**Talking astronaut toy robot: product brief**

**Who and why**
- For children of 3 to 8, who want a friend that listens, answers, rolls about and dances.
- Parents want one toy that charges from a lead they already own.

**What it does**
- Answers a dozen spoken commands, and records and replays three messages of 8 s.
- Has eyes that show changing patterns, and responds to a touch on head, ears or chest.
- Rolls forward and back at 0.1 m/s or more on hard floors, and turns on the spot.
- Has a dance that is more than driving about.
- A child can turn the head and arms, and they stay where they are put.

**Targets**
- Volume: 100,000 a year.
- Size: fits a carton of 180 high x 160 wide x 110 deep (mm), arms in any pose.
- Mass: 350 g at most.
- Play time: 1 h a charge. Full charge within 3 h.
- Stands on a 10 degree slope in any pose.
- Factory cost: 12 dollars at most, electronics included.

**Rough use**
- A child leans on the head with 50 N, and pulls or presses any other part with 20 N.
- A child pushes it along the floor while it is switched off. Nothing may break.
- Survives the toy drop test: five falls from 850 mm.
- Used indoors, up to 35 °C.

**Standards and interfaces**
- EN 71-1 and EN IEC 62115. The battery may be reached only with a tool.
- Charges at 5 V from a USB Type-C lead, whose plug moulding measures up to 12.35 x 6.5 mm.

**The maker**
- A plastics toy maker with hand assembly.
- At most three side slides in a mould.
- No ultrasonic welding.

# The design

**What the toy has to survive**

I start with a figure about 160 mm tall and 300 g, so about 3 N on the floor. Rolling it is easy. The hard cases are the child's: 50 N on the head, and a hand that pushes the toy along with the motors off. If a quarter of those 50 N sits on a driven wheel of 15 mm, a rubber tyre can turn it with 12.5 N x 0.8 x 7.5 mm = 75 mN m. Small plastic gears must never see that.

At 100,000 a year a mould of 10,000 dollars costs ten cents a toy, so every plastic piece is injection moulded. The 12 dollars then push me towards fewer moulds, motors and sensors. Boots, toe panels, arm halves and hip sliders are each one shape that serves both sides. Only the soles and inner legs come in left and right, because the driven wheel sits off centre.

**Rolling on two boots**

Each boot has a driven wheel at the toe and a free one 62 mm behind it, so the toy steers by driving its two sides differently. The slope sets that distance. The gears and motor would fit with 44 mm, but facing uphill at 10 degrees the toe tyres, which alone are held by the worms, would then carry about 0.1 N and have to hold 0.52 N, so the toy would roll back.

I would like to lay the motor in the boot. But a size 130 motor is 15.1 mm across its flats, and with its worm on top of the worm wheel it would reach 31 mm above the floor, where the boot's deck lies at 29. So it stands shaft down and reaches up into the leg.

That puts the motor's axis 28 mm behind the toe wheel's. A single-start worm drives a wheel of 21 teeth, then 10 drives 24, and 10 drives 12 through an idler of 24 that bridges the rest of the distance. The ratio is 60.5:1. At 9,000 rpm the wheel turns at 149 rpm, which is 0.117 m/s. The motor's 0.6 mN m becomes 0.6 x 60.5 x 0.33 = 12 mN m at the wheel, or 22 at the driver's limit of 0.5 A.

The worst demand is turning on the spot, because the rear wheels must skid sideways. They carry 47 % of the weight, 1.42 N. At a friction of 0.25 and a lever of 62 mm that is 22 mN m, so each tyre must push with 0.36 N, or 2.7 mN m. The motor has plenty. Grip is tighter: each tyre carries 0.79 N, so it needs a friction of about 0.46, and standing on the slope asks for 0.57. That is why the driven wheels wear rubber rings and the free ones are bare acetal.

The worm cannot be driven backwards: its lead angle of 5.7 degrees is below the friction angle. This saves a brake, but it also blocks the child's push. So the worm wheel is loose on its pin, and a spring of 2.8 N holds it on six ridges of 45 degrees. It lets go at about 2.8 N x 2.45 mm x 1.35 x 2.88 = 27 mN m at the toe wheel. That is above the motor's 22 and far below 75. With the scatter of friction I allow for 25 to 43.

Acetal and nylon gears alternate along the train, all of module 0.5. The worm is pressed on the motor's shaft, the last gear on the 2.5 mm axle and the others on 2 mm steel pins, except the loose worm wheel. The pins run in greased saddles, half in the sole and half in the inner leg, which is the gearcase's lid. Struts on the lid bear on the axles, so the floor's load bypasses the gears. With all 50 N on one wheel the 2.5 mm axle sees 50 x 3.1 / 1.53 = 101 MPa, which is little for hardened steel.

**A dance from one servo**

Motors in the arms would mean two more drives and wires through the shoulders. Instead the boots shuffle. Each leg unit slides 4 mm either way on two 3 mm steel rods, under trouser legs that are part of the torso's shells. One micro servo in the crotch turns a rocker with pins 11 mm out, so one boot goes forward as the other goes back, and the body stays between them. If the driven wheels stand and skid, the servo needs 0.79 N x 0.8 x 11 mm x 2 = 14 mN m, or about 18 with the rods' friction. It gives 17 rated and 50 at stall, so skidding is for moments only: in the dance the driven wheels roll along with the boots, which takes about 5.

Leaning is worst with all 50 N on one toe wheel, in line with the outer rod and 28 mm ahead of the slider's middle. The lugs then press that rod with 117 N up and 67 N down, which makes up to 670 N mm, or 253 MPa. Hardened to class 8.8 it bears 640, but the model doesn't call for hardening yet; the drawings of rods and axles must.

**Shells around the joints**

All shells are ABS, chosen for its toughness in the drops, with 1.8 mm walls in head and torso. The torso splits through both shoulder axes, so the arms are simply trapped when it closes. The deck's halves meet on the neck's axis and trap the head in the same way. An O-ring squeezed by 0.3 mm at each joint gives the friction. An arm of about 7 g asks for only 2 mN m. Lugs stop the neck at 30 degrees each way, to protect its wires, and the arms at 60 back and 116 forward.

Screws close whatever holds electronics. The arm halves, chest plate and toe panels are cemented, since we cannot weld.

**Power on the back**

Two motors at 0.3 A, the servo at 0.1 A and the electronics draw about 0.89 A. Three AAA rechargeables of 800 mAh last less than an hour. A lithium pouch of 1,100 mAh gives 1,100 x 0.85 / 890 = 1.05 h. It is 10 mm thick, and only 8 mm is free between the main board and the neck's deck, so it goes into a backpack. There a door with two hooks and one captive screw gives access. The button and the charge socket are reached through the shut door, and the charge lamp shows through a small hole.

The charger works at 0.5 A and loses an estimated 0.8 W. A window in the backpack's floor lets that heat away from the ABS.

**Ten wires through the neck**

With the speech controller in the torso, the neck would have to carry the microphone, speaker, touch foils and eyes. I put it in the head, on a board behind the black eye mask, with flash memory for the messages. Each eye is 3 x 3 green LEDs with light pipes to the smoked visor. Ten wires of supply and logic pass through the 12.4 mm neck. The motors, the servo and the chest's foil plug into the front edge of the main board, where a hand can reach them before the torso closes.

**Putting it together**

Gears, wheels and worms go on their shafts. Each inner leg takes its motor and gears, then the sole, boot and slider. The head is built from the mask outward. Everything then enters the torso's rear half from the front: rods, servo, legs, rocker, board, arms and head. Four screws close the torso. The backpack, power board and cell follow, and the door is hooked in tilted by 8 degrees. In service the cell needs one screw; the main board needs the backpack off and the torso open.

**Check against the brief**

- Carton: met. Against 180 x 160 x 110 it is 159 high, about 138 wide with the arms hanging, their widest pose, and 100 deep with one boot slid back. Swung arms stay within that depth.
- Mass: 290 to 310 g estimated; to be weighed.
- Speed: 0.117 m/s worked out at 9,000 rpm; to be tested, also on a low cell. If that is the motor's no-load speed, its load leaves about 0.08 m/s, a miss, and a faster motor or lower ratio is needed.
- Turning on the spot: to be tested. Dust on the floor could take the tyres' grip.
- Hard floors: to be tested. The blister under the toe gear clears the floor by only 2.3 mm, so carpet is out.
- Play time: 1.05 h worked out, a thin margin; to be tested. Ageing will use it up, so the cell must grow or the draw shrink.
- Charge: 2.2 h at full current plus the tail, about 2.5 h; to be tested, with the plastic's temperature in a room at 35 °C.
- Slope: met on paper; the tyres' grip is to be tested. Facing uphill with the arms back is the worst pose. By estimated weights the centre of mass then lies 30 mm ahead of the heel wheels and 62 mm up, so it tips only at about 25 degrees. At 10 degrees the toe tyres carry 3.0 N x (30 x 0.985 - 62 x 0.174) / 62 = 0.91 N and have to hold 0.52 N, which takes a friction of 0.57.
- Leaning, pulls and drops: rods and axles hold on paper once hardened; shells and joints are to be tested.
- Pushing by hand: the clutch's range is to be tested.
- Poses that hold: to be tested on greased rings.
- Speech, messages, eyes, touch and dance: to be tested. The firmware is unwritten, and the speech controller's pin-out must be checked against its data sheet before boards are ordered.
- Standards: the door needs a tool, as asked; the rest is to be tested.
- USB plug: the pocket, at least 12.8 x 7, leaves a moulding of 12.35 x 6.5 about 0.25 mm a side. Door and board can shift by as much, so the pocket must grow.
- Maker's limits: met. Boot and backpack use three slides each, the most allowed, and nothing is welded.
- Cost: not costed. Shared moulds, one servo for both legs and timed moves without encoders serve it. Timed moves drift, which a dancing toy can bear. The servo must run from 2.8 to 4.2 V, which narrows the choice of supplier.

Three things are still missing from the model: the call for hardened rods and axles, the boards' chips and LEDs, which must be chosen and placed, and a servo confirmed for 2.8 to 4.2 V. A supplier must vouch for that range, and samples must show the torque at its low end, before the dance can count as met.

design.py (build123d, millimetres) builds the pieces and their assembly, and ends with product, the parts list, where each made piece names the folder of its shop programs. Part 1 of 3:

FILE: design.py
import functools
import math
from bisect import bisect
from itertools import accumulate

from build123d import *


# ================================================================ Sizes
# The robot faces -y. A side is -1 (front) or 1 (rear); a hand is 1 (left, +x) or -1 (right).
WALL = 1.8  # helmet and torso
THIN = 1.5  # arms, boots, backpack, visor and ribs
DRAFT, RIB_DRAFT = 1.0, 0.6  # degrees, on walls; on ribs, bosses and bores
PLAY = 0.15  # a side, between mouldings
RELIEF = 0.4  # depth of panel lines
SCREW_D, SCREW_L, SCREW_HEAD = 2.2, 6.5, 4.2  # one tapping screw wherever it is driven only once
LONG_SCREW_L, LEAD_IN = 9.5, 0.4
PILOT_D, CLEAR_D, BOSS_D = 1.75, 2.4, 4.5
WELL_D, WELL_OUT, WELL_FLOOR = 4.7, 7.1, 1.4
SPIGOT = 1.0  # a boss enters the well of the other shell
CORD = 1.5  # all O-rings

# Helmet, about its centre. Its seam is y = 0
HEAD_Z, HEAD_R = 114, 45
CHIN_Z = -39.6  # the ball ends here, inside the collar
VISOR_EDGE = [(0, 32.7), (16, 31.5), (30.5, 25.6), (39.6, 15), (42.9, 0), (41.6, -10.5), (37.6, -20), (30.5, -27.8), (17, -32.8), (0, -34.2)]  # x, z
MASK_R, LEDGE_R, LEDGE_IN = 43.45, 42.1, 40.7  # visor, mask and ledge lie on each other
MASK_FLAT_X = 40.8  # a flat for the gate
LEDGE_ANGLES = (-4, 2.2)  # its lip and its root, from the visor's edge
EAR_ANGLE, EAR_R, EAR_FLANK, EAR_RIM, EAR_FOOT = 31, 4.9, 27, 1.0, 39.9
EAR_ROWS = {-1: [(0, 43.5), (-7, 43.2), (-14, 42.7), (-21.5, 41.8)], 1: [(0, 43.5), (5, 42.5), (10, 40.2), (17, 35.5)]}  # y, centre of the crest
EAR_FACE, EAR_TOP = EAR_ROWS[-1][-1]
EAR_PEG_D, EAR_POCKET = 2, 0.8
RIDGE_ANGLE, RIDGE_R, CREST_EDGE = 40, 1.6, 0.7
RIDGE_ROWS = {-1: [(0, 44.2), (-8, 43.6), (-16.5, 42.1)], 1: [(0, 44.2), (4, 43.5), (8, 41.6)]}
POD_X, POD_H, POD_CORNER, POD_EDGE, POD_DRAFT = 51.2, 29, 6, 2.5, 2
POD_DEPTH = {-1: 12.5, 1: 4.6}
BUMP_X, BUMP_Z, BUMP_D, BUMP_H = 45.6, 5.8, 8.4, 1.4
STRIPE_H, STRIPE_DEPTH = 1.5, {-1: 6, 1: 2}
TICK_X, LINE_W = 17, 0.6
HELMET_SCREWS = [(x, z) for x0, z in ((12, 36), (14, -35)) for x in (-x0, x0)]
MASK_SCREWS = [(x, z) for x in (-16.5, 16.5) for z in (-24.5, 24.5)]
MASK_SEAT_Y = -23
CROWN_PAD_Z = 41.6  # flat for the touch foil
FOIL, FOIL_CORNER, FOIL_TAB = (12, 8, 0.1), 1, (3, 2.5)  # its lead is soldered to the tab before it is stuck in

# Face
EYE_X, EYE_PITCH, PIPE_D = 15.5, 4.7, 3
EYE_DOTS = [(hand * EYE_X + i * EYE_PITCH, k * EYE_PITCH) for hand in (-1, 1) for k in (1, 0, -1) for i in (-1, 0, 1)]
EYE_BOARD_Y, BOARD_T = -28.5, 1.2
EYE_BOARD = (52, -13, 19, 6)  # width, bottom, top, corner
EYE_SCREWS = [(0, -9.5), (0, 15.5)]
GUIDE_W, GUIDE_T, GUIDE_FOOT, GUIDE_FOOT_PITCH = 14.9, 1.2, (1.6, 1.2), 12.6  # the light guide's web, and the feet that hold it over the LEDs
TUNNEL_D, TUNNEL_Y = PIPE_D + 0.2, EYE_BOARD_Y - GUIDE_FOOT[1] - GUIDE_T
EYE_SOCKET = (-11.5, -9.3)  # on the eye board, seen from behind
FACE_SOCKETS = {"left ear": (-22.3, -1, 270), "right ear": (22.3, -1, 90), "crown": (15.5, -9.3, 0), "microphone": (7, -9.3, 0), "speaker": (-6.6, 15.3, 180)}  # and their turn
MIC_Z, MIC_HOLE_D, MIC_HOLE_PITCH = -20.3, 1.5, 3.3
MIC_D, MIC_L, MIC_BOOT_D, MIC_BOOT_L, MIC_SEAT_Y = 6, 2.7, 9.6, 3.5, -34.5
SPEAKER_D, SPEAKER_T, SPEAKER_RIM, SPEAKER_Y, STRAP_X = 36, 5, 2.2, 34.5, 24
STRAP_Y = SPEAKER_Y - SPEAKER_T + 0.3  # the bosses end short of the magnet, so the strap bows and presses with about 9 N
GRILLE_D, GRILLE_PITCH = 1.8, 4.5

# Neck
DECK_Z, DECK_T, DECK_W = 73.3, 2.6, 43.4
NECK_D, NECK_BORE, NECK_RING, NECK_FLANGE, FLANGE_T = 18, 12.4, 16, 23, 2.4
NECK_TURN = 30  # degrees each way
NECK_LUG, STOP_T = (14, 10.5, NECK_TURN), 2.4  # the stop lug's reach, its flanks' distance from the axis and their lean; the ribs that it meets
RING_SQUEEZE, RING_GROOVE = 0.3, 2.0

# Torso. Rows: z, half width, front, back, fullness
SEAM_Y = 6
CHEST_ROWS = [(35.6, 23, -12, 22, 2.6), (37.3, 30, -20, 26.5, 2.7), (41, 34.4, -25.2, 30.5, 2.7), (48, 37.3, -28.6, 33, 2.6), (55, 38, -29.5, 33.8, 2.5),
              (60, 37.3, -29.3, 33.8, 2.5), (67, 35.3, -27.8, 32.8, 2.5), (75, 33, -23.8, 30.5, 2.5), (87, 29.6, -14.5, 25, 2.5)]
LEG_X = 24.2
LEG_ROWS = [(31.4, 14.7, -16, 28, 2.2), (42, 14.9, -16, 28, 2.2), (53, 14.8, -15.7, 27.7, 2.2), (56.8, 14.4, -14.8, 26.8, 2.2), (59, 11.5, -12, 24, 2.2)]
CROTCH_Z, HEM_Z, COLLAR_GAP = 36.3, 32.7, 0.3
PLATE_Z, PLATE, PLATE_PROUD, PLATE_RELIEF, PLATE_SEAT_Y = 58.8, (18, 20.8, 5.5), 1.6, 0.7, -23.6
PLATE_FLOOR_Y, PLATE_LEAN = -27.8, 4  # flat for the touch foil
BOLT = [(-1.7, 64.2), (-4.4, 58.3), (-0.5, 58.1), (-1.3, 54.2), (4.9, 59.7), (1.6, 59.9), (3.1, 64.2)]
SLOT_Z, SLOT, SLOT_PITCH = 51.7, (11.6, 1.6), 2.3
DOT_X, DOT_Z, DOT, DOT_RING = 22.2, 67.6, (8.6, 9.6), 0.9
PANEL_LINE = (11.3, 78, 10.6, 46.9, 7)  # round the chest plate: x and z at its top and at its foot, corner
BIB_LINE = [(36.4, 60.6), (35.2, 60.1), (34.7, 58.4), (34.5, 55), (33.8, 49), (30, 42.6), (20, 40.4), (0, 40)]  # it turns out under the arm
TAB = (11.4, 6.6, 71.2)  # above the chest plate: foot, top, height
TORSO_SCREWS = [(x, y, z) for x0, y, z in ((19, 0, 68.4), (8.2, -8, 43.5)) for x in (-x0, x0)]  # y: where the halves' bosses meet
LEAD_HOLE, LEAD_WINDOW = (10, 55.5), (6.4, 5)  # x and z of the supply lead's way, which its plug passes through

# Main board. All its sockets open to the front, 20 ahead of the rear half's rim
BOARD_Z, BOARD_X, BOARD_Y, BOARD_NOTCH = 61.3, 23, (-14, 22), 2.5
BOARD_RIBS = {-1: (21.5, BOARD_Y[0], 2.5), 1: (13, BOARD_Y[1] - BOARD_NOTCH, 6)}  # x, the end of the slot, and its depth
SOCKET_Y, MOTOR_SOCKET_X, SERVO_SOCKET_X, HEAD_SOCKET_X, CHEST_SOCKET_X = -10.5, 16.7, -10.2, 0.3, 10.2
SUPPLY_PADS, SUPPLY_HOLES = (8.5, 17.5), (3, 1)  # the supply lead is soldered in; pitch and hole
NECK_PINS = "SERVO BIN1 BIN2 VBAT GND GND AIN2 AIN1 LOAD CHEST".split()
NECK_WIRES = len(NECK_PINS)
UPRIGHT_PLUG, FLAT_PLUG, CELL_PLUG = 6.3, 4.6, 8  # how far each plug stands out from its socket's middle or foot

# Stride
STRIDE, ROD_D, ROD_L, ROD_X, ROD_Z, LUG_Y, LUG_T = 4, 3, 35, 6, 53.5, 9, 3
ROD_POST_D, ROD_POST_CORE, ROD_SEAT, ROD_WEB = 5.6, 2.1, ROD_L / 2 - LUG_Y - STRIDE, (1.2, 7, 9.5)  # the web's thickness, and its reach above and below the rod
SERVO, SERVO_Z, SERVO_LUGS, SERVO_TOWER, SERVO_PLAY = (8.4, 20, 15), 38.5, (6, 27, 1, 10.5), (8, 2.4), 0.1  # its lugs: width, span, thickness, height
SERVO_Y, SERVO_TOP = (SEAM_Y - SERVO[0] / 2, SEAM_Y - SERVO[0] / 2 + SERVO[1]), SERVO_Z + SERVO[2]
SPLINE_D, SPLINE_TEETH, SPLINE_TOP, HORN_SCREW = 3.9, 15, 58.5, (1.7, 4, 3.2, 1.41)  # the screw and its head
ROCKER_ARM, ROCKER_PIN_D, ROCKER_SHOULDER_D, ROCKER_BEAM, ROCKER_HUB, ROCKER_TOP = 11, 3, 4.8, (6, 2.4), (7, 3.4), SPLINE_TOP + 1

PACK, PACK_Z = (52, 49, 3.5), 61.6
PACK_FLOOR_Y, PACK_RIM_Y, PACK_BACK_Y = 35, 48, 51.5
PACK_INSIDE_Y, PACK_HEM = PACK_FLOOR_Y + THIN, (29.5, 41)  # the skirt ends at that y below that z
UPPER_SCREWS, UPPER_SEAT_Y = [(-12, 75.5), (12, 75.5)], 33  # sunk under the cell
LOWER_SCREWS, DOOR_SCREW_Z = [(-19, 42.4), (19, 42.4)], 54  # the lower ones hold the power board too
PACK_WINDOWS = [((-15.6, 3.5), (40.9, 47.5)), ((4.8, 22), (49.8, 58)), ((-22, -4.2), (45.4, 58))]  # for the power board's pins, the supply lead and the charger's heat
DOOR_SCREW, INSERT, RETAINER = (2, 6, 4, 1.6), (3, 4), (4, 0.4)  # ISO 7045 M2 x 6 and its head; brass insert; the washer that keeps the screw in the door
HOOK_X, HOOK, HOOK_PLAY, HOOK_PAD, HOOK_TILT = 15, (6, THIN, 2), 0.3, (12, 2), 8  # the door's hooks: width, thickness and height; the pad under each; the door's tilt as they go in
HOOK_EYE, PACK_TOP = (10.3, 3.3), PACK_Z + PACK[1] / 2  # the backpack's eyes for them: width, and reach past the rim
CELL, CELL_Z, PAD, PAD_CORNER = (42, 10, 25), 70.7, (36, 20, 1), 1.5
HOSE_Y, HOSE_Z, HOSE_SPAN, HOSE_REACH, HOSE_BEND, HOSE_D, HOSE_PEG_D = 39.5, 60, 16, 11.4, 5.5, 4.4, 3.4
HOSE_BARB = (4.1, 2.8, 2)  # shoulder, tip and length

# Power board. Its parts' places are the robot's x and z
POWER_BOARD, POWER_Z, POWER_NOTCH, POWER_TOP_Y = (44, 17, 2), 47.8, 7.6, PACK_INSIDE_Y + BOARD_T
BUTTON_Z, BUTTON_D, BUTTON_HOLE_D, BUTTON_STROKE, BUTTON_GRIP = 44.2, 5.6, 6, 1.5, 3
SWITCH, PLUNGER, SWITCH_PINS = (7, 7), (2.8, 5.5), (2, 5, 0.8)  # across and high; pitch, rows and hole
SWITCH_Y = POWER_TOP_Y + SWITCH[1]
BUTTON_Y = SWITCH_Y + PLUNGER[1] - BUTTON_GRIP  # the button's inner end
USB_X, USB_H, USB_MOUTH, USB_TONGUE, USB_POCKET = -11.6, 10, (8.34, 2.56, 6.2), (6.69, 0.7), (13, 7.2)  # USB Type-C; a plug's moulding is 12.35 x 6.5 at most
CELL_SOCKET, SUPPLY_SOCKET, LAMP, LAMP_D = (16.6, 52.4), (8.4, 52.4), (-6, 50.8), 2

# Arm, in the plane of its seam: x along the shoulder's axis, y up the arm. Rows: inner point, outer point, half thickness
SHOULDER = (34.9, SEAM_Y, 69.3)
SHOULDER_RISE, ARM_SWING, ARM_RANGE = 16, 35, (-60, 116)  # the swing is forward from hanging
SLEEVE_ROWS = [(-1.5, -10.6, -1.5, 11, 10.6), (2.4, -11.1, 8, 4.6, 9.8), (4.7, -12.7, 15.3, -3.7, 8.7), (6, -15.8, 19.5, -12.2, 7.7), (6.8, -20.6, 20.9, -20.8, 7.2), (10.8, -27, 21.3, -28.5, 6.2)]
CLAW_ROWS = [(2.1, -25.2, 2, -23.6, 1.7), (4.6, -25.2, 4.4, -21.6, 5.6), (7.6, -26.2, 11, -20.2, 9.2), (9.7, -28.8, 21.3, -23.6, 11), (10.1, -32.3, 25.3, -33.9, 11.6),
             (8.3, -35.3, 21.3, -44.4, 11.4), (4.7, -36.7, 11, -47.8, 10), (1, -36.9, 1.5, -43.6, 6.4), (-1.5, -37.2, -1.8, -39, 2)]
CLAW_SKEW = 0.15  # the crest lies toward the palm
BAND = [(1.5, -13.5), (15.5, 3.2), (22, -4), (2.5, -14.8)]
CUFF_AT, CUFF_LEAN, CUFF_R, CUFF_H = (13.6, -18), 4, 9.4, 3.9
ARM_PEGS, ARM_PEG_D = [(11, -6), (16.5, -37)], 2
ARM_SPIGOT_D, ARM_BORE, ARM_FLANGE, ARM_FLANGE_X, ARM_RING, ARM_RING_X, ARM_RIB = 9, 4.4, 12, -3, 7, -7.8, (2.4, 16)
ARM_LUG, ARM_LUG_X = (9.2, 5.9, 27), -3.8  # the stop lug, which points down the arm: as the neck's
ARM_STOPS = {-1: (3.5, 7), 1: (6.5, -1.4)}  # the ribs that it meets: their tips from the seam, and above the axis

# Boot, about its middle, x outward on the left one. Rows: z, half width, toe, heel, fullness of the toe
BOOT_ROWS = [(7.4, 19, -33.7, 49.7, 2.45), (13, 18.8, -33, 49.5, 2.45), (19, 18.4, -31.4, 49.2, 2.5), (25, 17.8, -27.9, 48.8, 2.55), (29, 17.2, -24.6, 48.4, 2.6), (32, 16.8, -22.3, 48, 2.65)]
HEEL_FULLNESS = 2.7
FLOOR_Z, BOOT_TOP = BOOT_ROWS[0][0], BOOT_ROWS[-1][0]
BOOT_DECK_Z = 29.3
TOE_CAP, TOE_CAP_PROUD = [(-13, 5), (-14.6, 15), (-18.6, 24), (-23.8, 30.3), (-27, 32.6)], 0.3  # y, z
TOE_WINDOW = [(0, 28.6), (6.5, 27.9), (11.8, 25.3), (14, 21.8), (12.6, 19.5), (7, 19), (0, 19)]  # x, z
TOE_TAB, TOE_PAD, TOE_TAB_Y = (15.4, 17.6, 6), (9.6, 14.6, 3.4), -30.6  # width, top, corner
DISC_Y, DISC_Z, DISC_D, DISC_LINE, DISC_RECESS = 11, 20, 14, 10.6, (16.6, 0.25)
BOOT_EDGE, WINDOW_BEVEL = 0.6, 0.7
SOLE_Z, SOLE_TOP, SOLE = 5.4, 9.3, (20.8, -35.3, 51.3, 2.5)
TREAD_Y, TREAD_PITCH, TREAD_COUNT, TREAD_R, TREAD_DEPTH = -17, 6.2, 8, 1.8, 0.9
BOOT_SCREWS, BOOT_SEAT_Z = [(x, y) for x0, y in ((12.2, -5), (11.8, 13)) for x in (-x0, x0)], 15.8
COVER_SCREWS, COLLAR = [(8, -11.4), (-8.5, 21.5)], (7, 1.6)  # the collars fit over the sole's bosses, as dowels

WHEEL_D, WHEEL_W, WHEEL_WEB, WHEEL_X, WHEEL_Y, IDLE_Y = 15, 5.6, 1.6, 6.1, -21.7, 40  # the heel wheels lie far back, so that the toe tyres hold on a slope
AXLE_Z, AXLE_D, AXLE_L, PIN_Z, PIN_D, PIN_EDGE, PIN_L, CLUTCH_PIN_L = WHEEL_D / 2, 2.5, 19, 16, 2, 0.2, 10, 14
MODULE, BACKLASH, SHIFT = 0.5, 0.1, 0.3
HUB_D, TIGHT = 3.6, 0.02  # every tight bore is pressed on a knurl, which stands 0.05 proud
BORE_D = PIN_D - TIGHT
GATE_R, GATE_POCKET_D, GATE_RECESS_D, GATE_DEPTH = 3.5, 1.6, 4, 0.5  # a gate's stub is sunk where its face runs past a wall: in a web, or round the bore
SADDLE_PLAY, TYRE_D = 0.12, 11  # the tyre is stretched into its groove
Z_WORM_WHEEL, Z_PINION, Z_WHEEL, Z_AXLE = 21, 10, 24, 12
WORM_D, WORM_L, WORM_TOP = 5, 9.5, 21.8
LEAD = math.pi * MODULE
IDLER_Y = WHEEL_Y + math.sqrt((MODULE * (Z_AXLE + Z_WHEEL) / 2) ** 2 - (PIN_Z - AXLE_Z) ** 2)
MIDDLE_Y = IDLER_Y + MODULE * (Z_WHEEL + Z_PINION) / 2
WORM_WHEEL_Y = MIDDLE_Y + MODULE * (Z_WHEEL + Z_PINION) / 2
MOTOR_Y = WORM_WHEEL_Y + (MODULE * Z_WORM_WHEEL + WORM_D) / 2
RATIO = Z_WORM_WHEEL * Z_WHEEL / Z_PINION * Z_AXLE / Z_PINION
TRACKS, TRACK_GAP = (-7.8, -5.3, -2), 0.25  # the spur gears run in two tracks between these x; the large rims keep clear of their edges
CASE_X, TAIL_X, CASE_T, CASE_Y, CASE_STEPS = (-8.7, -1.1), 4.2, 1.4, (-24, 43.5), (2.3, -9.1)  # the gearcase's walls, its ends, and where each wall steps to the tail
STRUT_X, STRUT, TONGUE_W = 1.9, (2.2, 6.6), 1.8  # the struts that take the floor's load from the axles: the toe's place, thickness and width
PIN_X, CLUTCH_PIN_X, AXLE_X = (sum(CASE_X) - PIN_L) / 2, (CASE_X[0] + TAIL_X - CLUTCH_PIN_L) / 2, WHEEL_X + WHEEL_W / 2 - AXLE_L  # their inner ends
ROOF_Z = 22.9
# Slip clutch: the worm wheel is loose, and a spring of 2.8 N holds its grooves on the dog's ridges. It lets go at 0.025 to 0.043 N m on the toe wheel
WORM_WHEEL_W, DOG, DOG_RIDGES, DOG_RIDGE = 2.2, (6.6, 1.15, 3.3), 6, (1.2, 0.3, 0.45, 1.7)  # the dog's diameter and faces; a ridge's foot, crest, height and inner end
SPRING_WIRE, SPRING_D, SPRING_COILS, SPRING_FREE, SPRING_L = 0.35, 3.2, 4, 5.9, -WORM_WHEEL_W / 2 - TRACKS[1]
MOTOR, MOTOR_BOSS, MOTOR_CAP, SHAFT_OUT = (15.1, 20.1, 25), (6.15, 1.7), (10, 2.3), 9.4  # size 130, with its front and its rear boss
TAG_Y, TAG_DOWN, TAG_OUT, TAG_NOTCH = 4, 2.5, 1.6, (11, 5)  # its terminals leave by the inner flat
CRUSH_RIB, CRUSH_Y = (1.2, 8), 4.5
MOTOR_Z = ROOF_Z + CASE_T
HIP_Z, HIP_T, HIP_SCREW_Y, HIP_SPIGOT, SOCKET_T, BOSS_CORE = MOTOR_Z + MOTOR[2], 2.4, 12.4, (4.4, 0.8), 1.9, 14

X, Y, Z = Vector(1, 0, 0), Vector(0, 1, 0), Vector(0, 0, 1)
ADD, CUT, COMMON = Mode.ADD, Mode.SUBTRACT, Mode.INTERSECT
ON_BASE = (Align.CENTER, Align.CENTER, Align.MIN)


# ================================================================ Features of mouldings
def slope(degrees):
    return math.tan(math.radians(degrees))


def block(x=(-200, 200), y=(-200, 200), z=(-200, 200)):
    (x0, x1), (y0, y1), (z0, z1) = sorted(x), sorted(y), sorted(z)
    return Solid.make_box(x1 - x0, y1 - y0, z1 - z0, Plane((x0, y0, z0)))


def pin(at, way, d, length):
    return Solid.make_cylinder(d / 2, length, Plane(at, z_dir=way))


def post(tip, way, d, length, draft=RIB_DRAFT):
    """A boss or bore, d across at its tip, which widens with draft along way."""
    return Solid.make_cone(d / 2, d / 2 + length * slope(draft), length, Plane(tip, z_dir=way))


def rib(tip, way, width, height, length, across=X, draft=RIB_DRAFT):
    """A rib or slot, width x height at its tip, which widens with draft along way."""
    grow = length * slope(draft)
    upright = Vector(way).cross(across)
    wedge = Solid.make_wedge(width, length, height, -grow, -grow, width + grow, height + grow)
    return Plane(Vector(tip) - across * width / 2 + upright * height / 2, across, -upright).location * wedge


def well(seat, way, length):
    """A screw's well: its tube from the seat outward, and the holes for head and shank."""
    return post(seat, way, WELL_OUT, length), [post(Vector(seat) + way * WELL_FLOOR, way, WELL_D, length), pin(Vector(seat) - way * 2, way, CLEAR_D, 4)]


def bore(mouth, way, d, depth):
    """A blind hole, d across at its mouth, which narrows with draft."""
    return post(Vector(mouth) + way * depth, -way, d - 2 * depth * slope(RIB_DRAFT), depth)


def funnel(mouth, way, d, size=LEAD_IN):
    """The lead-in of a hole of that diameter."""
    return Solid.make_cone(d / 2 + size, d / 2 - 0.1, size + 0.1, Plane(mouth, z_dir=way))


def pilot(mouth, way, depth):
    """A tapping screw's hole, with a lead-in."""
    return bore(mouth, way, PILOT_D + 0.05, depth).fuse(Solid.make_cone(CLEAR_D / 2, PILOT_D / 2 - 0.1, 0.45, Plane(mouth, z_dir=way)))


def lug(reach, flank, lean):
    """The outline of a stop lug that points to -y. Its flanks lie that far from the axis, and lean together."""
    c, s = math.cos(math.radians(lean)), math.sin(math.radians(lean))
    half = [(flank * c, -flank * s), ((flank - reach * s) / c, -reach)]
    return Face(Wire.make_polygon([*half, *((-x, y) for x, y in half[::-1])]))


def along(at, way, x_dir=None):
    return Plane(at, x_dir=x_dir, z_dir=way).location


def ball(radius, z=0.0, side=-1):
    """A sphere for use on that side: its seam lies on the other."""
    return Solid.make_sphere(radius, Plane((0, 0, z))).rotate(Axis.Z, -90 * side)


def facing(y):
    """A sketch plane across y, drawn in x and z; its normal is -y."""
    return Plane.XZ.offset(-y)


# ================================================================ Lofted bodies
def evenly(rows, count):
    """Rows at even steps, on curves that pass through the given ones and never overshoot them."""
    steps = [math.dist(a, b) for a, b in zip(rows, rows[1:])]
    rates = [[(v - u) / h for u, v in zip(a, b)] for a, b, h in zip(rows, rows[1:], steps)]
    slopes = [rates[0], *([2 * p * q / (p + q) if p * q > 0 else 0 for p, q in zip(a, b)] for a, b in zip(rates, rates[1:])), rates[-1]]
    out = []
    for i in range(count):
        s, k = i * sum(steps) / (count - 1), 0
        while k < len(steps) - 1 and s > steps[k]:
            s, k = s - steps[k], k + 1
        t, h = s / steps[k], steps[k]
        out.append([(1 + 2 * t) * (1 - t) ** 2 * a + t * (1 - t) ** 2 * h * p + t * t * (3 - 2 * t) * b + t * t * (t - 1) * h * q
                    for a, b, p, q in zip(rows[k], rows[k + 1], slopes[k], slopes[k + 1])])
    return out


def neighbours(rows):
    return [(rows[max(k - 1, 0)], row, rows[min(k + 1, len(rows) - 1)]) for k, row in enumerate(rows)]


def arch(half, depth, fullness, lean, count):
    """Evenly spaced points on half a superellipse, from +half over depth to -half, and their spacing. Its sides lean in by that angle."""
    fine = []
    for k in range(201):
        rise = math.sin(k * math.pi / 200) ** (2 / fullness) if 0 < k < 200 else 0
        across = math.cos(k * math.pi / 200)
        fine.append(Vector((half - slope(lean) * abs(depth) * rise) * math.copysign(abs(across) ** (2 / fullness), across), depth * rise))
    run = [0, *accumulate((b - a).length for a, b in zip(fine, fine[1:]))]
    spots = [(bisect(run, s := run[-1] * k / count) - 1, s) for k in range(1, count)]
    return [fine[0], *(fine[i] + (fine[i + 1] - fine[i]) * ((s - run[i]) / (run[i + 1] - run[i])) for i, s in spots), fine[-1]], run[-1] / count


def half_body(rows, side, wall, x=0.0):
    """The front or rear half of an upright body. With a wall, the room inside it, which runs past the seam."""
    wires = []
    for below, (z, half, front, back, fullness), above in neighbours(rows):
        flare = math.atan2((above[1] - below[1] + side * (above[2 + (side > 0)] - below[2 + (side > 0)])) / 2, above[0] - below[0])
        start = Vector(x, SEAM_Y - side * bool(wall), z + wall * math.sin(flare))
        points, step = arch(half - wall * math.cos(flare), (back if side > 0 else front) - side * wall * math.cos(flare) - start.Y, fullness, DRAFT, 12)
        ways = [Vector(-slope(DRAFT), way * side).normalized() * step for way in (1, -1)]
        curve = Edge.make_spline([start + p for p in points], ways, parameters=list(range(13)), scale=False)
        wires.append(Wire([curve, Edge.make_line(start + points[-1], start + points[0])]))
    return Solid.make_loft(wires)


@functools.cache
def chest_body(side, wall=0.0):
    return half_body(evenly(CHEST_ROWS, 16), side, wall)


@functools.cache
def torso_body(side, wall=0.0):
    """Chest and legs of one half. Crotch and hems rise from the seam for draft; the room inside is open at the hems."""
    under = lambda z: rib((0, SEAM_Y - 5 * side, z - 10 - 5 * slope(DRAFT)), Y * side, 100, 20, 60, draft=DRAFT)
    with BuildPart() as body:
        add(chest_body(side, wall))
        add(under(CROTCH_Z + wall), mode=CUT)
        add([half_body(evenly(LEG_ROWS, 13), side, wall, hand * LEG_X) for hand in (-1, 1)])
        if not wall:
            add(under(HEM_Z), mode=CUT)
    return body.part


def boot_outline(z, half, toe, heel, fullness):
    front, back = arch(half, toe, fullness, 0, 14)[0], arch(half, heel, HEEL_FULLNESS, 0, 14)[0]
    points = [*back[7::-1], *front[1:-1], *back[:6:-1]][:-1]
    return Wire([Edge.make_spline([p + Z * z for p in points], periodic=True, parameters=list(range(29)))])


@functools.cache
def boot_body(wall=0.0):
    """The boot's skin, or a body that much inside it; the inner ones run out past both ends."""
    rows = []
    for below, row, above in neighbours(evenly(BOOT_ROWS, 8)):
        half, toe, heel = (wall * math.hypot(1, (above[i] - below[i]) / (above[0] - below[0])) for i in (1, 2, 3))
        rows.append((row[0], row[1] - half, row[2] + toe, row[3] - heel, row[4]))
    if wall > 0:
        rows[0], rows[-1] = ([u + (u - v) / 8 for u, v in zip(end, inner)] for end, inner in (rows[:2], rows[:-3:-1]))
    return Solid.make_loft([boot_outline(*row) for row in rows])


def limb_body(rows, wall=0.0, skew=0.0):
    """Half a bent limb: half ovals that stand on lines from an inner to an outer point. With a wall, the room inside, which runs past the seam."""
    wires, past = [], 0.3 * (wall > 0)
    for x0, y0, x1, y1, thick in rows:
        a, b = Vector(x0, y0, -past), Vector(x1, y1, -past)
        across, up = (b - a).normalized() * ((b - a).length / 2 - wall), Z * (thick - wall + past)
        points = [(a + b) / 2 + across * (math.cos(t) - skew * math.sin(t) ** 2) + up * math.sin(t) for t in (k * math.pi / 6 for k in range(7))]
        ways = [(up * way - across * 0.05) * (math.pi / 6) for way in (1, -1)]
        wires.append(Wire([Edge.make_spline(points, ways, parameters=list(range(7)), scale=False), Edge.make_line(points[-1], points[0])]))
    return Solid.make_loft(wires)


def gable(y, centre, radius):
    """The outline of an ear: a round crest on two straight flanks."""
    flank, foot = math.radians(EAR_FLANK), 32
    touch = [(way * radius * math.cos(flank), y, centre + radius * math.sin(flank)) for way in (-1, 1)]
    base = [(way * (radius / math.cos(flank) + (centre - foot) * math.tan(flank)), y, foot) for way in (-1, 1)]
    return Wire([Edge.make_line(base[0], touch[0]), Edge.make_three_point_arc(touch[0], (0, y, centre + radius), touch[1]),
                 Edge.make_line(touch[1], base[1]), Edge.make_line(base[1], base[0])])


def crest_body(rows, radius, angle, edge=0.0):
    """An ear or a ridge; its end is rounded by that radius."""
    body = Solid.make_loft([gable(y, centre, radius) for y, centre in rows])
    if edge:
        body = body.fillet(edge, body.faces().sort_by(Axis.Y)[0].edges().sort_by(Axis.Z)[1:])
    return body.rotate(Axis.Y, angle)


@functools.cache
def visor_cone(more=0.0):
    """The cone from the helmet's centre through the visor's edge, opened by more degrees."""
    rays = [(math.atan2(z, x), math.asin(math.hypot(x, z) / HEAD_R) + math.radians(more)) for x, z in [*VISOR_EDGE, *((-x, z) for x, z in VISOR_EDGE[-2:0:-1])]]
    edge = Edge.make_spline([(polar * math.cos(turn), polar * math.sin(turn)) for turn, polar in rays], periodic=True)
    ways = [Vector(p.X * math.tan(p.length) / p.length, -1, p.Y * math.tan(p.length) / p.length) for p in (edge @ (k / 40) for k in range(40))]
    return Solid.make_loft([Wire([Edge.make_spline([w * y for w in ways], periodic=True, parameters=list(range(41)))]) for y in (6, HEAD_R + 2)], ruled=True)


def dome(outer, inner, more):
    """The part of a hollow ball that lies within the visor's cone."""
    return ball(outer).cut(ball(inner)) & visor_cone(more)


# ================================================================ Head
NECK_TOP, NECK_FOOT = DECK_Z - HEAD_Z + 0.2, DECK_Z - DECK_T - HEAD_Z - 0.2


@functools.cache
def helmet_body(side, wall=0.0):
    """Ball, neck, ear pods and ears of one half. With a wall, the room inside, which runs past the seam."""
    r, chin, past = HEAD_R - wall, CHIN_Z + wall, 0.7 * bool(wall)
    corner = (math.sqrt(r * r - chin * chin), chin)
    if wall:
        throat = NECK_BORE / 2 + (WALL - wall)
        neck = [(throat, chin - 0.9), (throat, NECK_FOOT - FLANGE_T - 1)]
    else:
        groove, cone = NECK_FOOT + RING_GROOVE, 0.15  # the flanges' faces are flat cones, for draft
        neck = [(NECK_FLANGE / 2, chin - 0.6), (NECK_FLANGE / 2, NECK_TOP + cone), (NECK_D / 2, NECK_TOP), (NECK_D / 2, groove + cone / 2), (NECK_RING / 2, groove),
                (NECK_RING / 2, NECK_FOOT), (NECK_FLANGE / 2, NECK_FOOT - cone), (NECK_FLANGE / 2, NECK_FOOT - FLANGE_T + 2 * cone), (NECK_BORE / 2 - 0.5, NECK_FOOT - FLANGE_T)]
    with BuildPart() as pods:
        with BuildSketch(facing(-side * past)):
            RectangleRounded(2 * (POD_X - wall + past * slope(POD_DRAFT)), POD_H - 2 * wall, POD_CORNER - wall)
        extrude(amount=-side * (POD_DEPTH[side] - wall + past), taper=POD_DRAFT)
        fillet(pods.faces().sort_by(Axis.Y)[-(side > 0)].edges(), POD_EDGE - wall)
    with BuildPart() as body:
        with BuildSketch(Plane.XZ):
            with BuildLine():
                ThreePointArc((0, r), (r, 0), corner)
                Polyline(corner, *neck, (0, neck[-1][1]), (0, r))
            make_face()
        revolve(axis=Axis.Z)
        add(block(y=(-side * past, side * 60)), mode=COMMON)
        add(pods.part)
        ear = [(y - side * past * (y == 0) - side * wall * (y == EAR_ROWS[side][-1][0]) * 1.4, centre) for y, centre in EAR_ROWS[side]]
        add([crest_body(ear, EAR_R - wall, hand * EAR_ANGLE, CREST_EDGE * (side < 0 and not wall)) for hand in (-1, 1)])
    return body.part


def helmet_shell(side, fittings):
    """What both halves share: the hollow skin with its ridges and stripes, and the fittings inside it."""
    with BuildPart() as shell:
        add(helmet_body(side))
        for hand in (-1, 1):
            add(crest_body(RIDGE_ROWS[side], RIDGE_R, hand * RIDGE_ANGLE, CREST_EDGE * (side < 0)))
            add(rib((hand * (POD_X - 0.4), side * STRIPE_DEPTH[side], 0), -Y * side, 1.6, STRIPE_H, STRIPE_DEPTH[side]))
        add(helmet_body(side, WALL), mode=CUT)
        add([(piece & ball(HEAD_R - WALL / 2, side=side)) & block(z=(CHIN_Z + 0.4, HEAD_R)) for piece in fittings])
    return shell.part


def ear_patch(y, play=0.0):
    """The face of the ear insert, on the crown."""
    return Face(gable(y, EAR_TOP, EAR_R - EAR_RIM - play)) - pin((0, y - 1, 0), Y, 2 * (EAR_FOOT + play), 2)


def make_helmet_front():
    fittings = [rib((0, 0, CROWN_PAD_Z + 2), -Y, 16, 4, 16)]
    for x, z in HELMET_SCREWS:
        fittings += [post((x, SPIGOT, z), -Y, BOSS_D, 30), rib((x, 0, z + math.copysign(3.5, z)), -Y, 1, 5, 28)]
    with BuildPart() as helmet:
        add(helmet_shell(-1, fittings))
        add(dome(HEAD_R - WALL + 0.2, LEDGE_IN, LEDGE_ANGLES[1]))
        # Two buttons on each ear pod
        with BuildPart() as bumps:
            with BuildSketch(facing(WALL - POD_DEPTH[-1] - 0.2)):
                with GridLocations(2 * BUMP_X, 2 * BUMP_Z, 2, 2):
                    Circle(BUMP_D / 2)
            extrude(amount=WALL + BUMP_H - 0.2, taper=POD_DRAFT)
            fillet(bumps.edges().group_by(Axis.Y)[0], 1.1)
        # The visor's opening, its ledge, and four cups for the mask's screws
        add(visor_cone(LEDGE_ANGLES[0]), mode=CUT)
        add([post((x, MASK_SEAT_Y + WELL_FLOOR, z), -Y, WELL_OUT + 0.5, 16) & ball(LEDGE_R + 0.3) for x, z in MASK_SCREWS])
        add(visor_cone().cut(ball(LEDGE_R)), mode=CUT)
        for x, z in MASK_SCREWS:
            add([post((x, MASK_SEAT_Y, z), -Y, WELL_D + 0.2, 16), pin((x, MASK_SEAT_Y - 1, z), Y, CLEAR_D, 4)], mode=CUT)
        for hand in (-1, 1):
            pocket = [Solid.extrude(ear_patch(EAR_FACE + EAR_POCKET), -Y * 2), pin((0, EAR_FACE, EAR_TOP + 0.4), Y, EAR_PEG_D + 0.1, 4)]
            add([p.rotate(Axis.Y, hand * EAR_ANGLE) for p in pocket], mode=CUT)
            tick = block((hand * TICK_X - LINE_W / 2, hand * TICK_X + LINE_W / 2), (-30, -15), (-45, -30))
            add(tick.cut(ball(HEAD_R).moved(Pos(0, RELIEF, 0))), mode=CUT)
        add([pilot((x, SPIGOT, z), -Y, 14) for x, z in HELMET_SCREWS], mode=CUT)
        # The neck's stop lug
        plate = rib((0, -NECK_LUG[0] - 0.5, NECK_FOOT - FLANGE_T / 2 + 0.08), Y, NECK_FLANGE, FLANGE_T - 0.7, NECK_LUG[0])
        add((plate & Solid.extrude(lug(*NECK_LUG), -Z * HEAD_Z)).cut(pin((0, 0, 0), -Z, NECK_D, HEAD_Z)))
    return helmet.part


def make_helmet_rear():
    fittings = [post((x, 0, z), Y, WELL_OUT, 30) for x, z in HELMET_SCREWS]
    fittings += [rib((x, 0, z + math.copysign(4.5, z)), Y, 1, 3.5, 26) for x, z in HELMET_SCREWS]
    fittings += [post((x, STRAP_Y, 0), Y, BOSS_D, 12) for x in (-STRAP_X, STRAP_X)]
    fittings += [post((0, SPEAKER_Y - 2, 0), Y, SPEAKER_D + 2.4, 12).cut(pin((0, SPEAKER_Y, 0), -Y, SPEAKER_D + 2 * PLAY, 3), post((0, HEAD_R, 0), -Y, SPEAKER_D - 2, 14))]
    with BuildPart() as helmet:
        add(helmet_shell(1, fittings))
        for x, z in HELMET_SCREWS:
            add([*well((x, SPIGOT, z), Y, 30)[1], pin((x, SPIGOT, z), -Y, BOSS_D + 2 * PLAY, 2)], mode=CUT)
        add([pilot((x, STRAP_Y, 0), Y, 6) for x in (-STRAP_X, STRAP_X)], mode=CUT)
        with BuildSketch(facing(HEAD_R + 1)):  # speaker grille
            Circle(GRILLE_D / 2)
            for ring in (1, 2, 3):
                with PolarLocations(ring * GRILLE_PITCH, 6 * ring):
                    Circle(GRILLE_D / 2)
        extrude(amount=7, mode=CUT)
    return helmet.part


def mic_holes(more=0.0):
    return [pin((k * MIC_HOLE_PITCH, -HEAD_R, MIC_Z), Y, MIC_HOLE_D + more, 10) for k in (-1, 0, 1)]


def make_visor():
    with BuildPart() as visor:
        add(dome(HEAD_R, HEAD_R - THIN, -0.15))
        add(mic_holes(), mode=CUT)
    return visor.part


def make_eye_mask():
    """Black, behind the whole visor, which it carries: one tunnel for each light pipe, bosses for helmet and eye board, and the microphone's pocket."""
    fittings = [rib((hand * EYE_X, TUNNEL_Y, 0), -Y, GUIDE_W, GUIDE_W, 14) for hand in (-1, 1)]
    fittings += [post((x, EYE_BOARD_Y, z), -Y, BOSS_D, 16) for x, z in EYE_SCREWS]
    fittings += [post((x, MASK_SEAT_Y, z), -Y, BOSS_D - 0.1, 16) for x, z in MASK_SCREWS]
    fittings += [post((0, MIC_SEAT_Y + MIC_BOOT_L, MIC_Z), -Y, MIC_BOOT_D + 2, 14, DRAFT)]
    with BuildPart() as mask:
        add(dome(MASK_R, LEDGE_R + 0.02, -0.25))
        add(block(x=(-MASK_FLAT_X, MASK_FLAT_X)), mode=COMMON)
        add([piece & ball(MASK_R - 0.6) for piece in fittings])
        add([post((x, -HEAD_R, z), Y, TUNNEL_D, HEAD_R + TUNNEL_Y) for x, z in EYE_DOTS], mode=CUT)
        add([funnel((x, TUNNEL_Y, z), -Y, TUNNEL_D + 0.25, 0.3) for x, z in EYE_DOTS], mode=CUT)
        add([pilot((x, MASK_SEAT_Y, z), -Y, 7) for x, z in MASK_SCREWS], mode=CUT)
        add([pilot((x, EYE_BOARD_Y, z), -Y, 14) & ball(LEDGE_R) for x, z in EYE_SCREWS], mode=CUT)
        add(post((0, MIC_SEAT_Y, MIC_Z), Y, MIC_BOOT_D - 0.35, MIC_BOOT_L + 1, DRAFT), mode=CUT)
        add(post((0, -HEAD_R, MIC_Z), Y, MIC_BOOT_D - 1.7, HEAD_R + MIC_SEAT_Y + 1, DRAFT) & ball(LEDGE_R + 0.2), mode=CUT)
        add(mic_holes(0.3), mode=CUT)
    return mask.part


def make_light_guide():
    """The left eye's nine pipes on one web, which lies between the mask and the eye board. Only the pipes' ends are seen."""
    with BuildPart() as guide:
        with BuildSketch(facing(TUNNEL_Y)):
            with Locations((EYE_X, 0)):
                RectangleRounded(GUIDE_W, GUIDE_W, 1)
        extrude(amount=-GUIDE_T)
        with BuildSketch(facing(EYE_BOARD_Y)):
            with Locations((EYE_X, 0)):
                with GridLocations(GUIDE_FOOT_PITCH, GUIDE_FOOT_PITCH, 2, 2):
                    Circle(GUIDE_FOOT[0] / 2)
        extrude(amount=GUIDE_FOOT[1])
        add([post((x, -HEAD_R, z), Y, PIPE_D - 0.1, HEAD_R + TUNNEL_Y) & ball(MASK_R - PLAY) for x, z in EYE_DOTS if x > 0])
    return guide.part


def make_ear_insert():
    with BuildPart() as ear:
        extrude(ear_patch(EAR_POCKET, 0.08), amount=EAR_POCKET + 0.2, dir=-Y)
        add(pin((0, EAR_POCKET, EAR_TOP + 0.4), Y, EAR_PEG_D, 2.8))
    return ear.part


def make_speaker_strap():
    with BuildPart() as strap:
        with BuildSketch():
            SlotCenterToCenter(2 * STRAP_X, 7)
            with GridLocations(2 * STRAP_X, 0, 2, 1):
                Circle(CLEAR_D / 2, mode=CUT)
        extrude(amount=THIN)
    return strap.part


def make_eye_board():
    width, bottom, top, corner = EYE_BOARD
    with BuildPart() as board:  # seen from behind, where its chips and sockets sit; the LEDs are on its underside
        with BuildSketch():
            with Locations((0, (bottom + top) / 2)):
                RectangleRounded(width, top - bottom, corner)
            with Locations(*EYE_SCREWS):
                Circle(CLEAR_D / 2, mode=CUT)
        extrude(amount=BOARD_T)
    return board.part


def foil_outline():
    """Corners and their radii; the tab points to +x."""
    (length, width, _), (reach, tab) = FOIL, FOIL_TAB
    end = (length + reach) / 2
    half = [(-end, -width / 2, FOIL_CORNER), (end - reach, -width / 2, FOIL_CORNER), (end - reach, -tab / 2, FOIL_CORNER / 2), (end, -tab / 2, FOIL_CORNER / 2)]
    return [*half, *((x, -y, r) for x, y, r in half[::-1])]


def make_touch_foil():
    with BuildPart() as foil:
        with BuildSketch() as outline:
            Polygon(*((x, y) for x, y, _ in foil_outline()), align=None)
            for x, y, r in foil_outline():
                fillet(outline.vertices().sort_by_distance((x, y, 0))[0], r)
        extrude(amount=FOIL[2])
    return foil.part


# ================================================================ Torso
def shoulder_axis(hand):
    rise = math.radians(SHOULDER_RISE)
    return Vector(hand * SHOULDER[0], *SHOULDER[1:]), Vector(hand * math.cos(rise), 0, math.sin(rise))


def arm_place(hand, swing=ARM_SWING):
    centre, out = shoulder_axis(hand)
    up = Vector(-hand * out.Z, 0, abs(out.X)) * math.cos(math.radians(swing)) + Y * math.sin(math.radians(swing))
    return along(centre, out.cross(up), out)


def shoulder_stop(hand, side):
    """A rib from the ring's seat to the wall, faced to the flank of the arm's lug at that end of its range."""
    (centre, out), (ahead, above), (_, flank, lean) = shoulder_axis(hand), ARM_STOPS[side], ARM_LUG
    tip = centre + out * ARM_RING_X / 2 + Plane(arm_place(hand, 0)).y_dir * above + Y * side * ahead
    swept = Solid.extrude(along(X, -X, Z) * lug(12, flank + 0.04, lean), -X * 12)
    return rib(tip, Y * side, -ARM_RING_X, 3, 24, out).cut(arm_place(hand, ARM_RANGE[side < 0]) * swept)


def head_room(side, more=0.0):
    """What the collar leaves free for the helmet."""
    r = HEAD_R + COLLAR_GAP + more
    room = ball(r, HEAD_Z, side)
    if side < 0:
        room = room.cut(block(y=(0, 60))).fuse(pin((0, 0, HEAD_Z), Y, 2 * r, SEAM_Y + 2))
    return room & block(z=(DECK_Z + 0.6, HEAD_Z - 10))


def rod_post(x, side):
    """A webbed post, whose face is the leg's stop, and its holes. The rod is pressed into the rear one; the front one catches its tip in a funnel."""
    (thick, up, down), way = ROD_WEB, Y * side
    stop = Vector(x, SEAM_Y + side * (LUG_Y + STRIDE), ROD_Z)
    webs = [rib(stop + way * 0.5 + Z * up / 2, way, thick, up, 24), rib(stop + way * 2.5 - Z * down / 2, way, thick, down, 22)]
    if side > 0:
        holes = [pin(stop, way, ROD_D - TIGHT, ROD_SEAT), funnel(stop, way, ROD_D, 0.3)]
    else:
        core = bore(stop, way, ROD_POST_CORE, 24) & torso_body(side, WALL)  # against sinks in the chest
        holes = [bore(stop, way, ROD_D + 0.2, ROD_SEAT + PLAY), funnel(stop, way, ROD_D + 0.2, 0.6), core]
    return [post(stop, way, ROD_POST_D, 24), *webs], holes


def torso_shell(side, fittings):
    """What both halves share: the hollow skin, the neck's deck, and the seats of shoulders, rods and board."""
    way, (rib_x, slot_end, slot) = Y * side, BOARD_RIBS[side]
    fittings = [*fittings, rib((0, 0, DECK_Z - DECK_T / 2), way, DECK_W, DECK_T, 36)]
    holes = [pin((0, 0, DECK_Z - 4), Z, NECK_RING + 2 * (CORD - RING_SQUEEZE), 5)]
    for hand in (-1, 1):
        centre, out = shoulder_axis(hand)
        fittings += [rib(centre + out * ARM_RING_X, way, *ARM_RIB, 30, out), shoulder_stop(hand, side)]
        holes.append(pin(centre + out, -out, ARM_RING + 2 * (CORD - RING_SQUEEZE), 11))
        for x in (LEG_X - ROD_X, LEG_X + ROD_X):
            solids, seats = rod_post(hand * x, side)
            fittings += solids
            holes += seats
        middle = Vector(hand * rib_x, slot_end, BOARD_Z + BOARD_T / 2)
        fittings.append(rib(middle - way * slot, way, THIN - 0.1, 6, 24))
        holes += [rib(middle + way * 0.1, -way, 2.4, BOARD_T + PLAY, slot + 0.2), rib(middle - way * (slot - 1), -way, 1.6, BOARD_T + PLAY, 1.1, draft=40)]
    with BuildPart() as inside:
        add(fittings)
        add(torso_body(side, WALL / 2).fuse(block(y=(SEAM_Y + side * 0.5, -side * 30))), mode=COMMON)
    with BuildPart() as shell:
        add(torso_body(side))
        add(torso_body(side, WALL), mode=CUT)
        add(head_room(side), mode=CUT)
        add(inside.part)
        add(holes, mode=CUT)
    return shell.part


def engraved(sketch, floor):
    """What a line of that outline takes from the chest, down to that body."""
    return [Solid.extrude(face, Y * 44).cut(floor) for face in sketch.faces()]


def panel_lines():
    top_x, top, foot_x, foot, corner = PANEL_LINE
    bib = Edge.make_spline([*BIB_LINE, *((-x, z) for x, z in BIB_LINE[-2::-1])])
    with BuildSketch(facing(-40)) as lines:
        with BuildLine(mode=Mode.PRIVATE) as panel:
            FilletPolyline((top_x, top), (foot_x, foot), (-foot_x, foot), (-top_x, top), radius=corner)
        add(Face(Wire(panel.edges()).offset_2d(LINE_W / 2)))
        with BuildLine():
            a, b = (Spline(*(bib @ (k / 100) + (bib % (k / 100)).cross(Z) * way * LINE_W / 2 for k in range(101))) for way in (-1, 1))
            Line(a @ 0, b @ 0)
            Line(a @ 1, b @ 1)
        make_face()
        with Locations((-DOT_X, DOT_Z), (DOT_X, DOT_Z)):
            Ellipse(DOT[0] / 2 + DOT_RING, DOT[1] / 2 + DOT_RING)
            Ellipse(DOT[0] / 2, DOT[1] / 2, mode=CUT)
    return lines.sketch

def make_torso_front():
    fittings = [post((x, y + SPIGOT, z), -Y, BOSS_D, 28) for x, y, z in TORSO_SCREWS]
    fittings += [rib((hand * (NECK_LUG[1] + STOP_T / 2 + 0.05), -5.6, DECK_Z - DECK_T - 1), -Y, STOP_T, 3.4, 24) for hand in (-1, 1)]  # the neck's stops
    fittings.append(rib((0, SERVO_Y[0] - SERVO_PLAY, SERVO_Z + 3.2), -Y, THIN - 0.1, 8.4, 32))  # keeps the servo in its seat
    with BuildPart(mode=Mode.PRIVATE) as frame:
        with BuildSketch(facing(-32)):
            with Locations((0, PLATE_Z)):
                RectangleRounded(PLATE[0] + 3.3, PLATE[1] + 3.3, PLATE[2] + 1.6)
        extrude(amount=-32 - PLATE_SEAT_Y, taper=RIB_DRAFT)
    with BuildPart() as torso:
        add(torso_shell(-1, [*fittings, frame.part]))
        add(engraved(panel_lines(), chest_body(-1, RELIEF)), mode=CUT)
        with BuildSketch(facing(-40), mode=Mode.PRIVATE) as tab:
            foot = PLATE_Z + PLATE[1] / 2 - 0.6
            Polygon((-TAB[0] / 2, foot), (TAB[0] / 2, foot), (TAB[1] / 2, TAB[2]), (-TAB[1] / 2, TAB[2]), align=None)
        add((Solid.extrude(tab.sketch.face(), Y * 20) & chest_body(-1).moved(Pos(0, -0.8, 0))).cut(chest_body(-1).moved(Pos(0, 0.8, 0))))
        with BuildSketch(facing(PLATE_SEAT_Y)):
            with Locations((0, PLATE_Z)):
                RectangleRounded(PLATE[0] + 0.4, PLATE[1] + 0.4, PLATE[2] + 0.2)
        extrude(amount=9, taper=RIB_DRAFT, mode=CUT)
        add([pilot((x, y + SPIGOT, z), -Y, 17 + y / 2) for x, y, z in TORSO_SCREWS], mode=CUT)
    return torso.part


def lead_window(y, depth):
    with BuildSketch(facing(y)) as window:
        with Locations(LEAD_HOLE):
            RectangleRounded(*LEAD_WINDOW, 0.6)
    return Solid.extrude(window.sketch.face(), Y * depth)


def servo_seat():
    """A hood over the servo's tail, and a rib behind it on which its lug rests. The wells of the lower screws guide its sides."""
    width, hood_y, lug_z = SERVO[0] + 2 * SERVO_PLAY, SEAM_Y + SERVO_TOWER[0] / 2 + 2, SERVO_Z + SERVO_LUGS[3]
    hood = rib((0, hood_y, SERVO_TOP + SERVO_PLAY), Y, width + 2 * THIN, 2 * THIN, 24)
    room = rib((0, SERVO_Y[1], SERVO_TOP + SERVO_PLAY - 5), -Y, width, 10, 12).fuse(rib((0, 40, SERVO_TOP - 5.2), -Y, width - 0.6, 10, 20))
    return [hood.cut(room), rib((0, SERVO_Y[1] + SERVO_PLAY, (CROTCH_Z + lug_z - SERVO_PLAY) / 2), Y, THIN - 0.1, lug_z - SERVO_PLAY - CROTCH_Z, 14)]


def pack_bosses():
    """The torso's bosses for the backpack: their faces, and the depth of their pilots."""
    return [(Vector(x, UPPER_SEAT_Y, z), 5.8) for x, z in UPPER_SCREWS] + [(Vector(x, PACK_FLOOR_Y, z), 7.5) for x, z in LOWER_SCREWS]


def make_torso_rear():
    fittings = [post((x, y, z), Y, WELL_OUT, 44) for x, y, z in TORSO_SCREWS]
    fittings += [post(face - Y * (depth + 1.2), Y, BOSS_D, 6) for face, depth in pack_bosses()]
    with BuildPart() as torso:
        add(torso_shell(1, [*fittings, *servo_seat()]))
        for x, y, z in TORSO_SCREWS:
            add([*well((x, y + SPIGOT, z), Y, 44)[1], pin((x, y + SPIGOT, z), -Y, BOSS_D + 2 * PLAY, 2)], mode=CUT)
        for face, depth in pack_bosses():
            add(post(face, -Y, BOSS_D + 0.3, 10).cut(torso_body(1, WALL / 2)))
            add(pilot(face, -Y, depth), mode=CUT)
        add(lead_window(30, 6), mode=CUT)
    return torso.part


def make_chest_plate():
    with BuildPart() as plate:
        with BuildSketch(facing(PLATE_SEAT_Y)):
            with Locations((0, PLATE_Z)):
                RectangleRounded(PLATE[0] + 0.1, PLATE[1] + 0.1, PLATE[2])
        extrude(amount=10, taper=RIB_DRAFT)
        add(chest_body(-1).moved(Pos(0, -PLATE_PROUD, 0)), mode=COMMON)
        fillet(plate.faces().sort_by(Axis.Y)[0].edges(), 0.8)
        with BuildSketch(facing(PLATE_SEAT_Y)):  # flange
            with Locations((0, PLATE_Z)):
                RectangleRounded(PLATE[0] + 3.4, PLATE[1] + 1.4, PLATE[2] + 0.8)
        extrude(amount=-1.2)
        with BuildPart(mode=CUT):
            with BuildSketch(facing(PLATE_SEAT_Y + 2)):
                with Locations((0, PLATE_Z)):
                    RectangleRounded(PLATE[0] - 2.4, PLATE[1] - 2.4, PLATE[2] - 1.2)
            extrude(amount=10, taper=RIB_DRAFT)
            split(bisect_by=plate_floor(), keep=Keep.TOP)
        with BuildSketch(facing(-40), mode=Mode.PRIVATE) as marks:
            Polygon(*BOLT, align=None)
            with Locations((0, SLOT_Z)):
                SlotOverall(*SLOT)
        add(engraved(marks.sketch, chest_body(-1).moved(Pos(0, PLATE_RELIEF - PLATE_PROUD, 0))), mode=CUT)
        add([pin((k * SLOT_PITCH, -40, SLOT_Z), Y, 1, 10.5) for k in range(-2, 3)], mode=CUT)
    return plate.part


def plate_floor():
    return Plane((0, PLATE_FLOOR_Y, PLATE_Z), X, Y.rotate(Axis.X, -PLATE_LEAN))


def make_main_board():
    with BuildPart() as board:
        with BuildSketch():
            with Locations((0, sum(BOARD_Y) / 2)):
                RectangleRounded(2 * BOARD_X, BOARD_Y[1] - BOARD_Y[0], 1)
            with Locations((0, BOARD_Y[1])):
                with GridLocations(2 * BOARD_RIBS[1][0], 0, 2, 1):  # notches for the rear ribs
                    RectangleRounded(2, 2 * BOARD_NOTCH, 0.5, mode=CUT)
            with Locations(SUPPLY_PADS):
                with GridLocations(0, SUPPLY_HOLES[0], 1, 2):
                    Circle(SUPPLY_HOLES[1] / 2, mode=CUT)
        extrude(amount=BOARD_T)
    return board.part


def spline(more=0.0):
    """The outline of the servo's output spline, 3.9 with 15 teeth."""
    radii = (SPLINE_D / 2 + more, SPLINE_D / 2 + more - 0.25)
    return Face(Wire.make_polygon([Vector(radii[k % 2], 0).rotate(Axis.Z, 180 * k / SPLINE_TEETH) for k in range(2 * SPLINE_TEETH)]))


def make_stride_rocker():
    """The servo's horn, about its axis; heights as in the robot. Its pins hang in the slots of the hip sliders."""
    shoulder, hub = HIP_Z + HIP_T + 0.4, ROCKER_TOP - ROCKER_HUB[1]
    with BuildPart() as rocker:
        with BuildSketch(Plane.XY.offset(ROCKER_TOP)):
            SlotCenterToCenter(2 * ROCKER_ARM, ROCKER_BEAM[0])
        extrude(amount=-ROCKER_BEAM[1])
        add(post((0, 0, hub), Z, *ROCKER_HUB))
        for x in (-ROCKER_ARM, ROCKER_ARM):
            add([post((x, 0, shoulder), Z, ROCKER_SHOULDER_D, ROCKER_TOP - shoulder - 1), pin((x, 0, HIP_Z - 0.1), Z, ROCKER_PIN_D, HIP_T + 1)])
            add(bore((x, 0, ROCKER_TOP), -Z, 2, 5.8), mode=CUT)
        chamfer(rocker.edges().group_by(Axis.Z)[0], LEAD_IN)
        extrude(spline(0.02).moved(Pos(0, 0, hub)), amount=SPLINE_TOP - hub, dir=Z, mode=CUT)
        add([funnel((0, 0, hub), Z, SPLINE_D - 0.4), pin((0, 0, ROCKER_TOP), -Z, HORN_SCREW[0] + 0.2, 2)], mode=CUT)
    return rocker.part


# ================================================================ Backpack
def pack_outline(y, inset=0.0):
    with BuildSketch(facing(y)) as outline:
        with Locations((0, PACK_Z)):
            RectangleRounded(PACK[0] - 2 * inset, PACK[1] - 2 * inset, PACK[2] - inset)
    return outline.sketch


def make_backpack():
    """The box for cell and power board, open to the rear. Its skirt follows torso and helmet."""
    depth, skirt = PACK_RIM_Y - PACK_INSIDE_Y, 20
    with BuildPart() as pack:
        extrude(pack_outline(PACK_RIM_Y), amount=PACK_RIM_Y - PACK_FLOOR_Y + skirt, taper=RIB_DRAFT)
        extrude(pack_outline(PACK_FLOOR_Y - skirt, THIN), amount=-skirt, taper=RIB_DRAFT, mode=CUT)
        add(block(y=(0, PACK_HEM[0]), z=(0, PACK_HEM[1])), mode=CUT)
        add(torso_body(1).moved(Pos(0, 0.3, 0)), mode=CUT)
        add(ball(HEAD_R + 0.6, HEAD_Z, 1), mode=CUT)
        extrude(pack_outline(PACK_RIM_Y, THIN), amount=depth, taper=RIB_DRAFT, mode=CUT)
        seat = (0, PACK_RIM_Y - RETAINER[1], DOOR_SCREW_Z)
        add(post(seat, -Y, 2 * INSERT[0], depth))
        add([pin(seat, -Y, INSERT[0] - 0.08, INSERT[1] + 2), bore(seat, -Y, INSERT[0] - 0.3, depth - RETAINER[1])], mode=CUT)
        for x, z in UPPER_SCREWS:
            tube, holes = well((x, UPPER_SEAT_Y, z), Y, PACK_INSIDE_Y - UPPER_SEAT_Y)
            add(tube)
            add(holes, mode=CUT)
        add([pin((x, PACK_FLOOR_Y, z), Y, CLEAR_D, THIN) for x, z in LOWER_SCREWS], mode=CUT)
        with BuildSketch(facing(PACK_FLOOR_Y)):
            for (x0, x1), (z0, z1) in PACK_WINDOWS:
                with Locations(((x0 + x1) / 2, (z0 + z1) / 2)):
                    RectangleRounded(x1 - x0, z1 - z0, 1)
        extrude(amount=-THIN, mode=CUT)
        add([*hose_holes(-1), *hose_holes(1)], mode=CUT)
        for x in (-HOOK_X, HOOK_X):  # eyes for the door's hooks
            add(block((x - HOOK_EYE[0] / 2, x + HOOK_EYE[0] / 2), (PACK_RIM_Y, PACK_RIM_Y + HOOK_EYE[1]), (PACK_TOP - THIN, PACK_TOP)))
            add(hook_slot(x), mode=CUT)
        fillet(pack.edges().group_by(Axis.Y)[-1].group_by(Axis.Z)[-1], 0.6)
    return pack.part


def hook_slot(x, length=THIN):
    half = HOOK[0] / 2 + PLAY
    return block((x - half, x + half), (PACK_RIM_Y, PACK_RIM_Y + HOOK[1] + HOOK_PLAY), (PACK_TOP - THIN, PACK_TOP - THIN + length))


def hose_holes(hand, length=3):
    """Each with its lead-in, which opens to the hose's diameter."""
    holes = []
    for k in (-1, 1):
        mouth, way = Vector(hand * PACK[0] / 2, HOSE_Y, HOSE_Z + k * HOSE_SPAN / 2), X * hand
        holes.append(pin(mouth - way * 2.2, way, HOSE_PEG_D + 0.1, 2.2).fuse(funnel(mouth, -way, HOSE_PEG_D + 0.1), pin(mouth, way, HOSE_PEG_D + 0.1 + 2 * LEAD_IN, length)))
    return holes


def usb_pocket(more, floor_y):
    """The door's pocket for a charging plug, or what is that much wider."""
    with BuildPart() as pocket:
        with BuildSketch(facing(PACK_BACK_Y)):
            with Locations((USB_X, BUTTON_Z)):
                RectangleRounded(USB_POCKET[0] + 2 * more, USB_POCKET[1] + 2 * more, 2 + more)
        extrude(amount=PACK_BACK_Y - floor_y, taper=DRAFT)
    return pocket.part
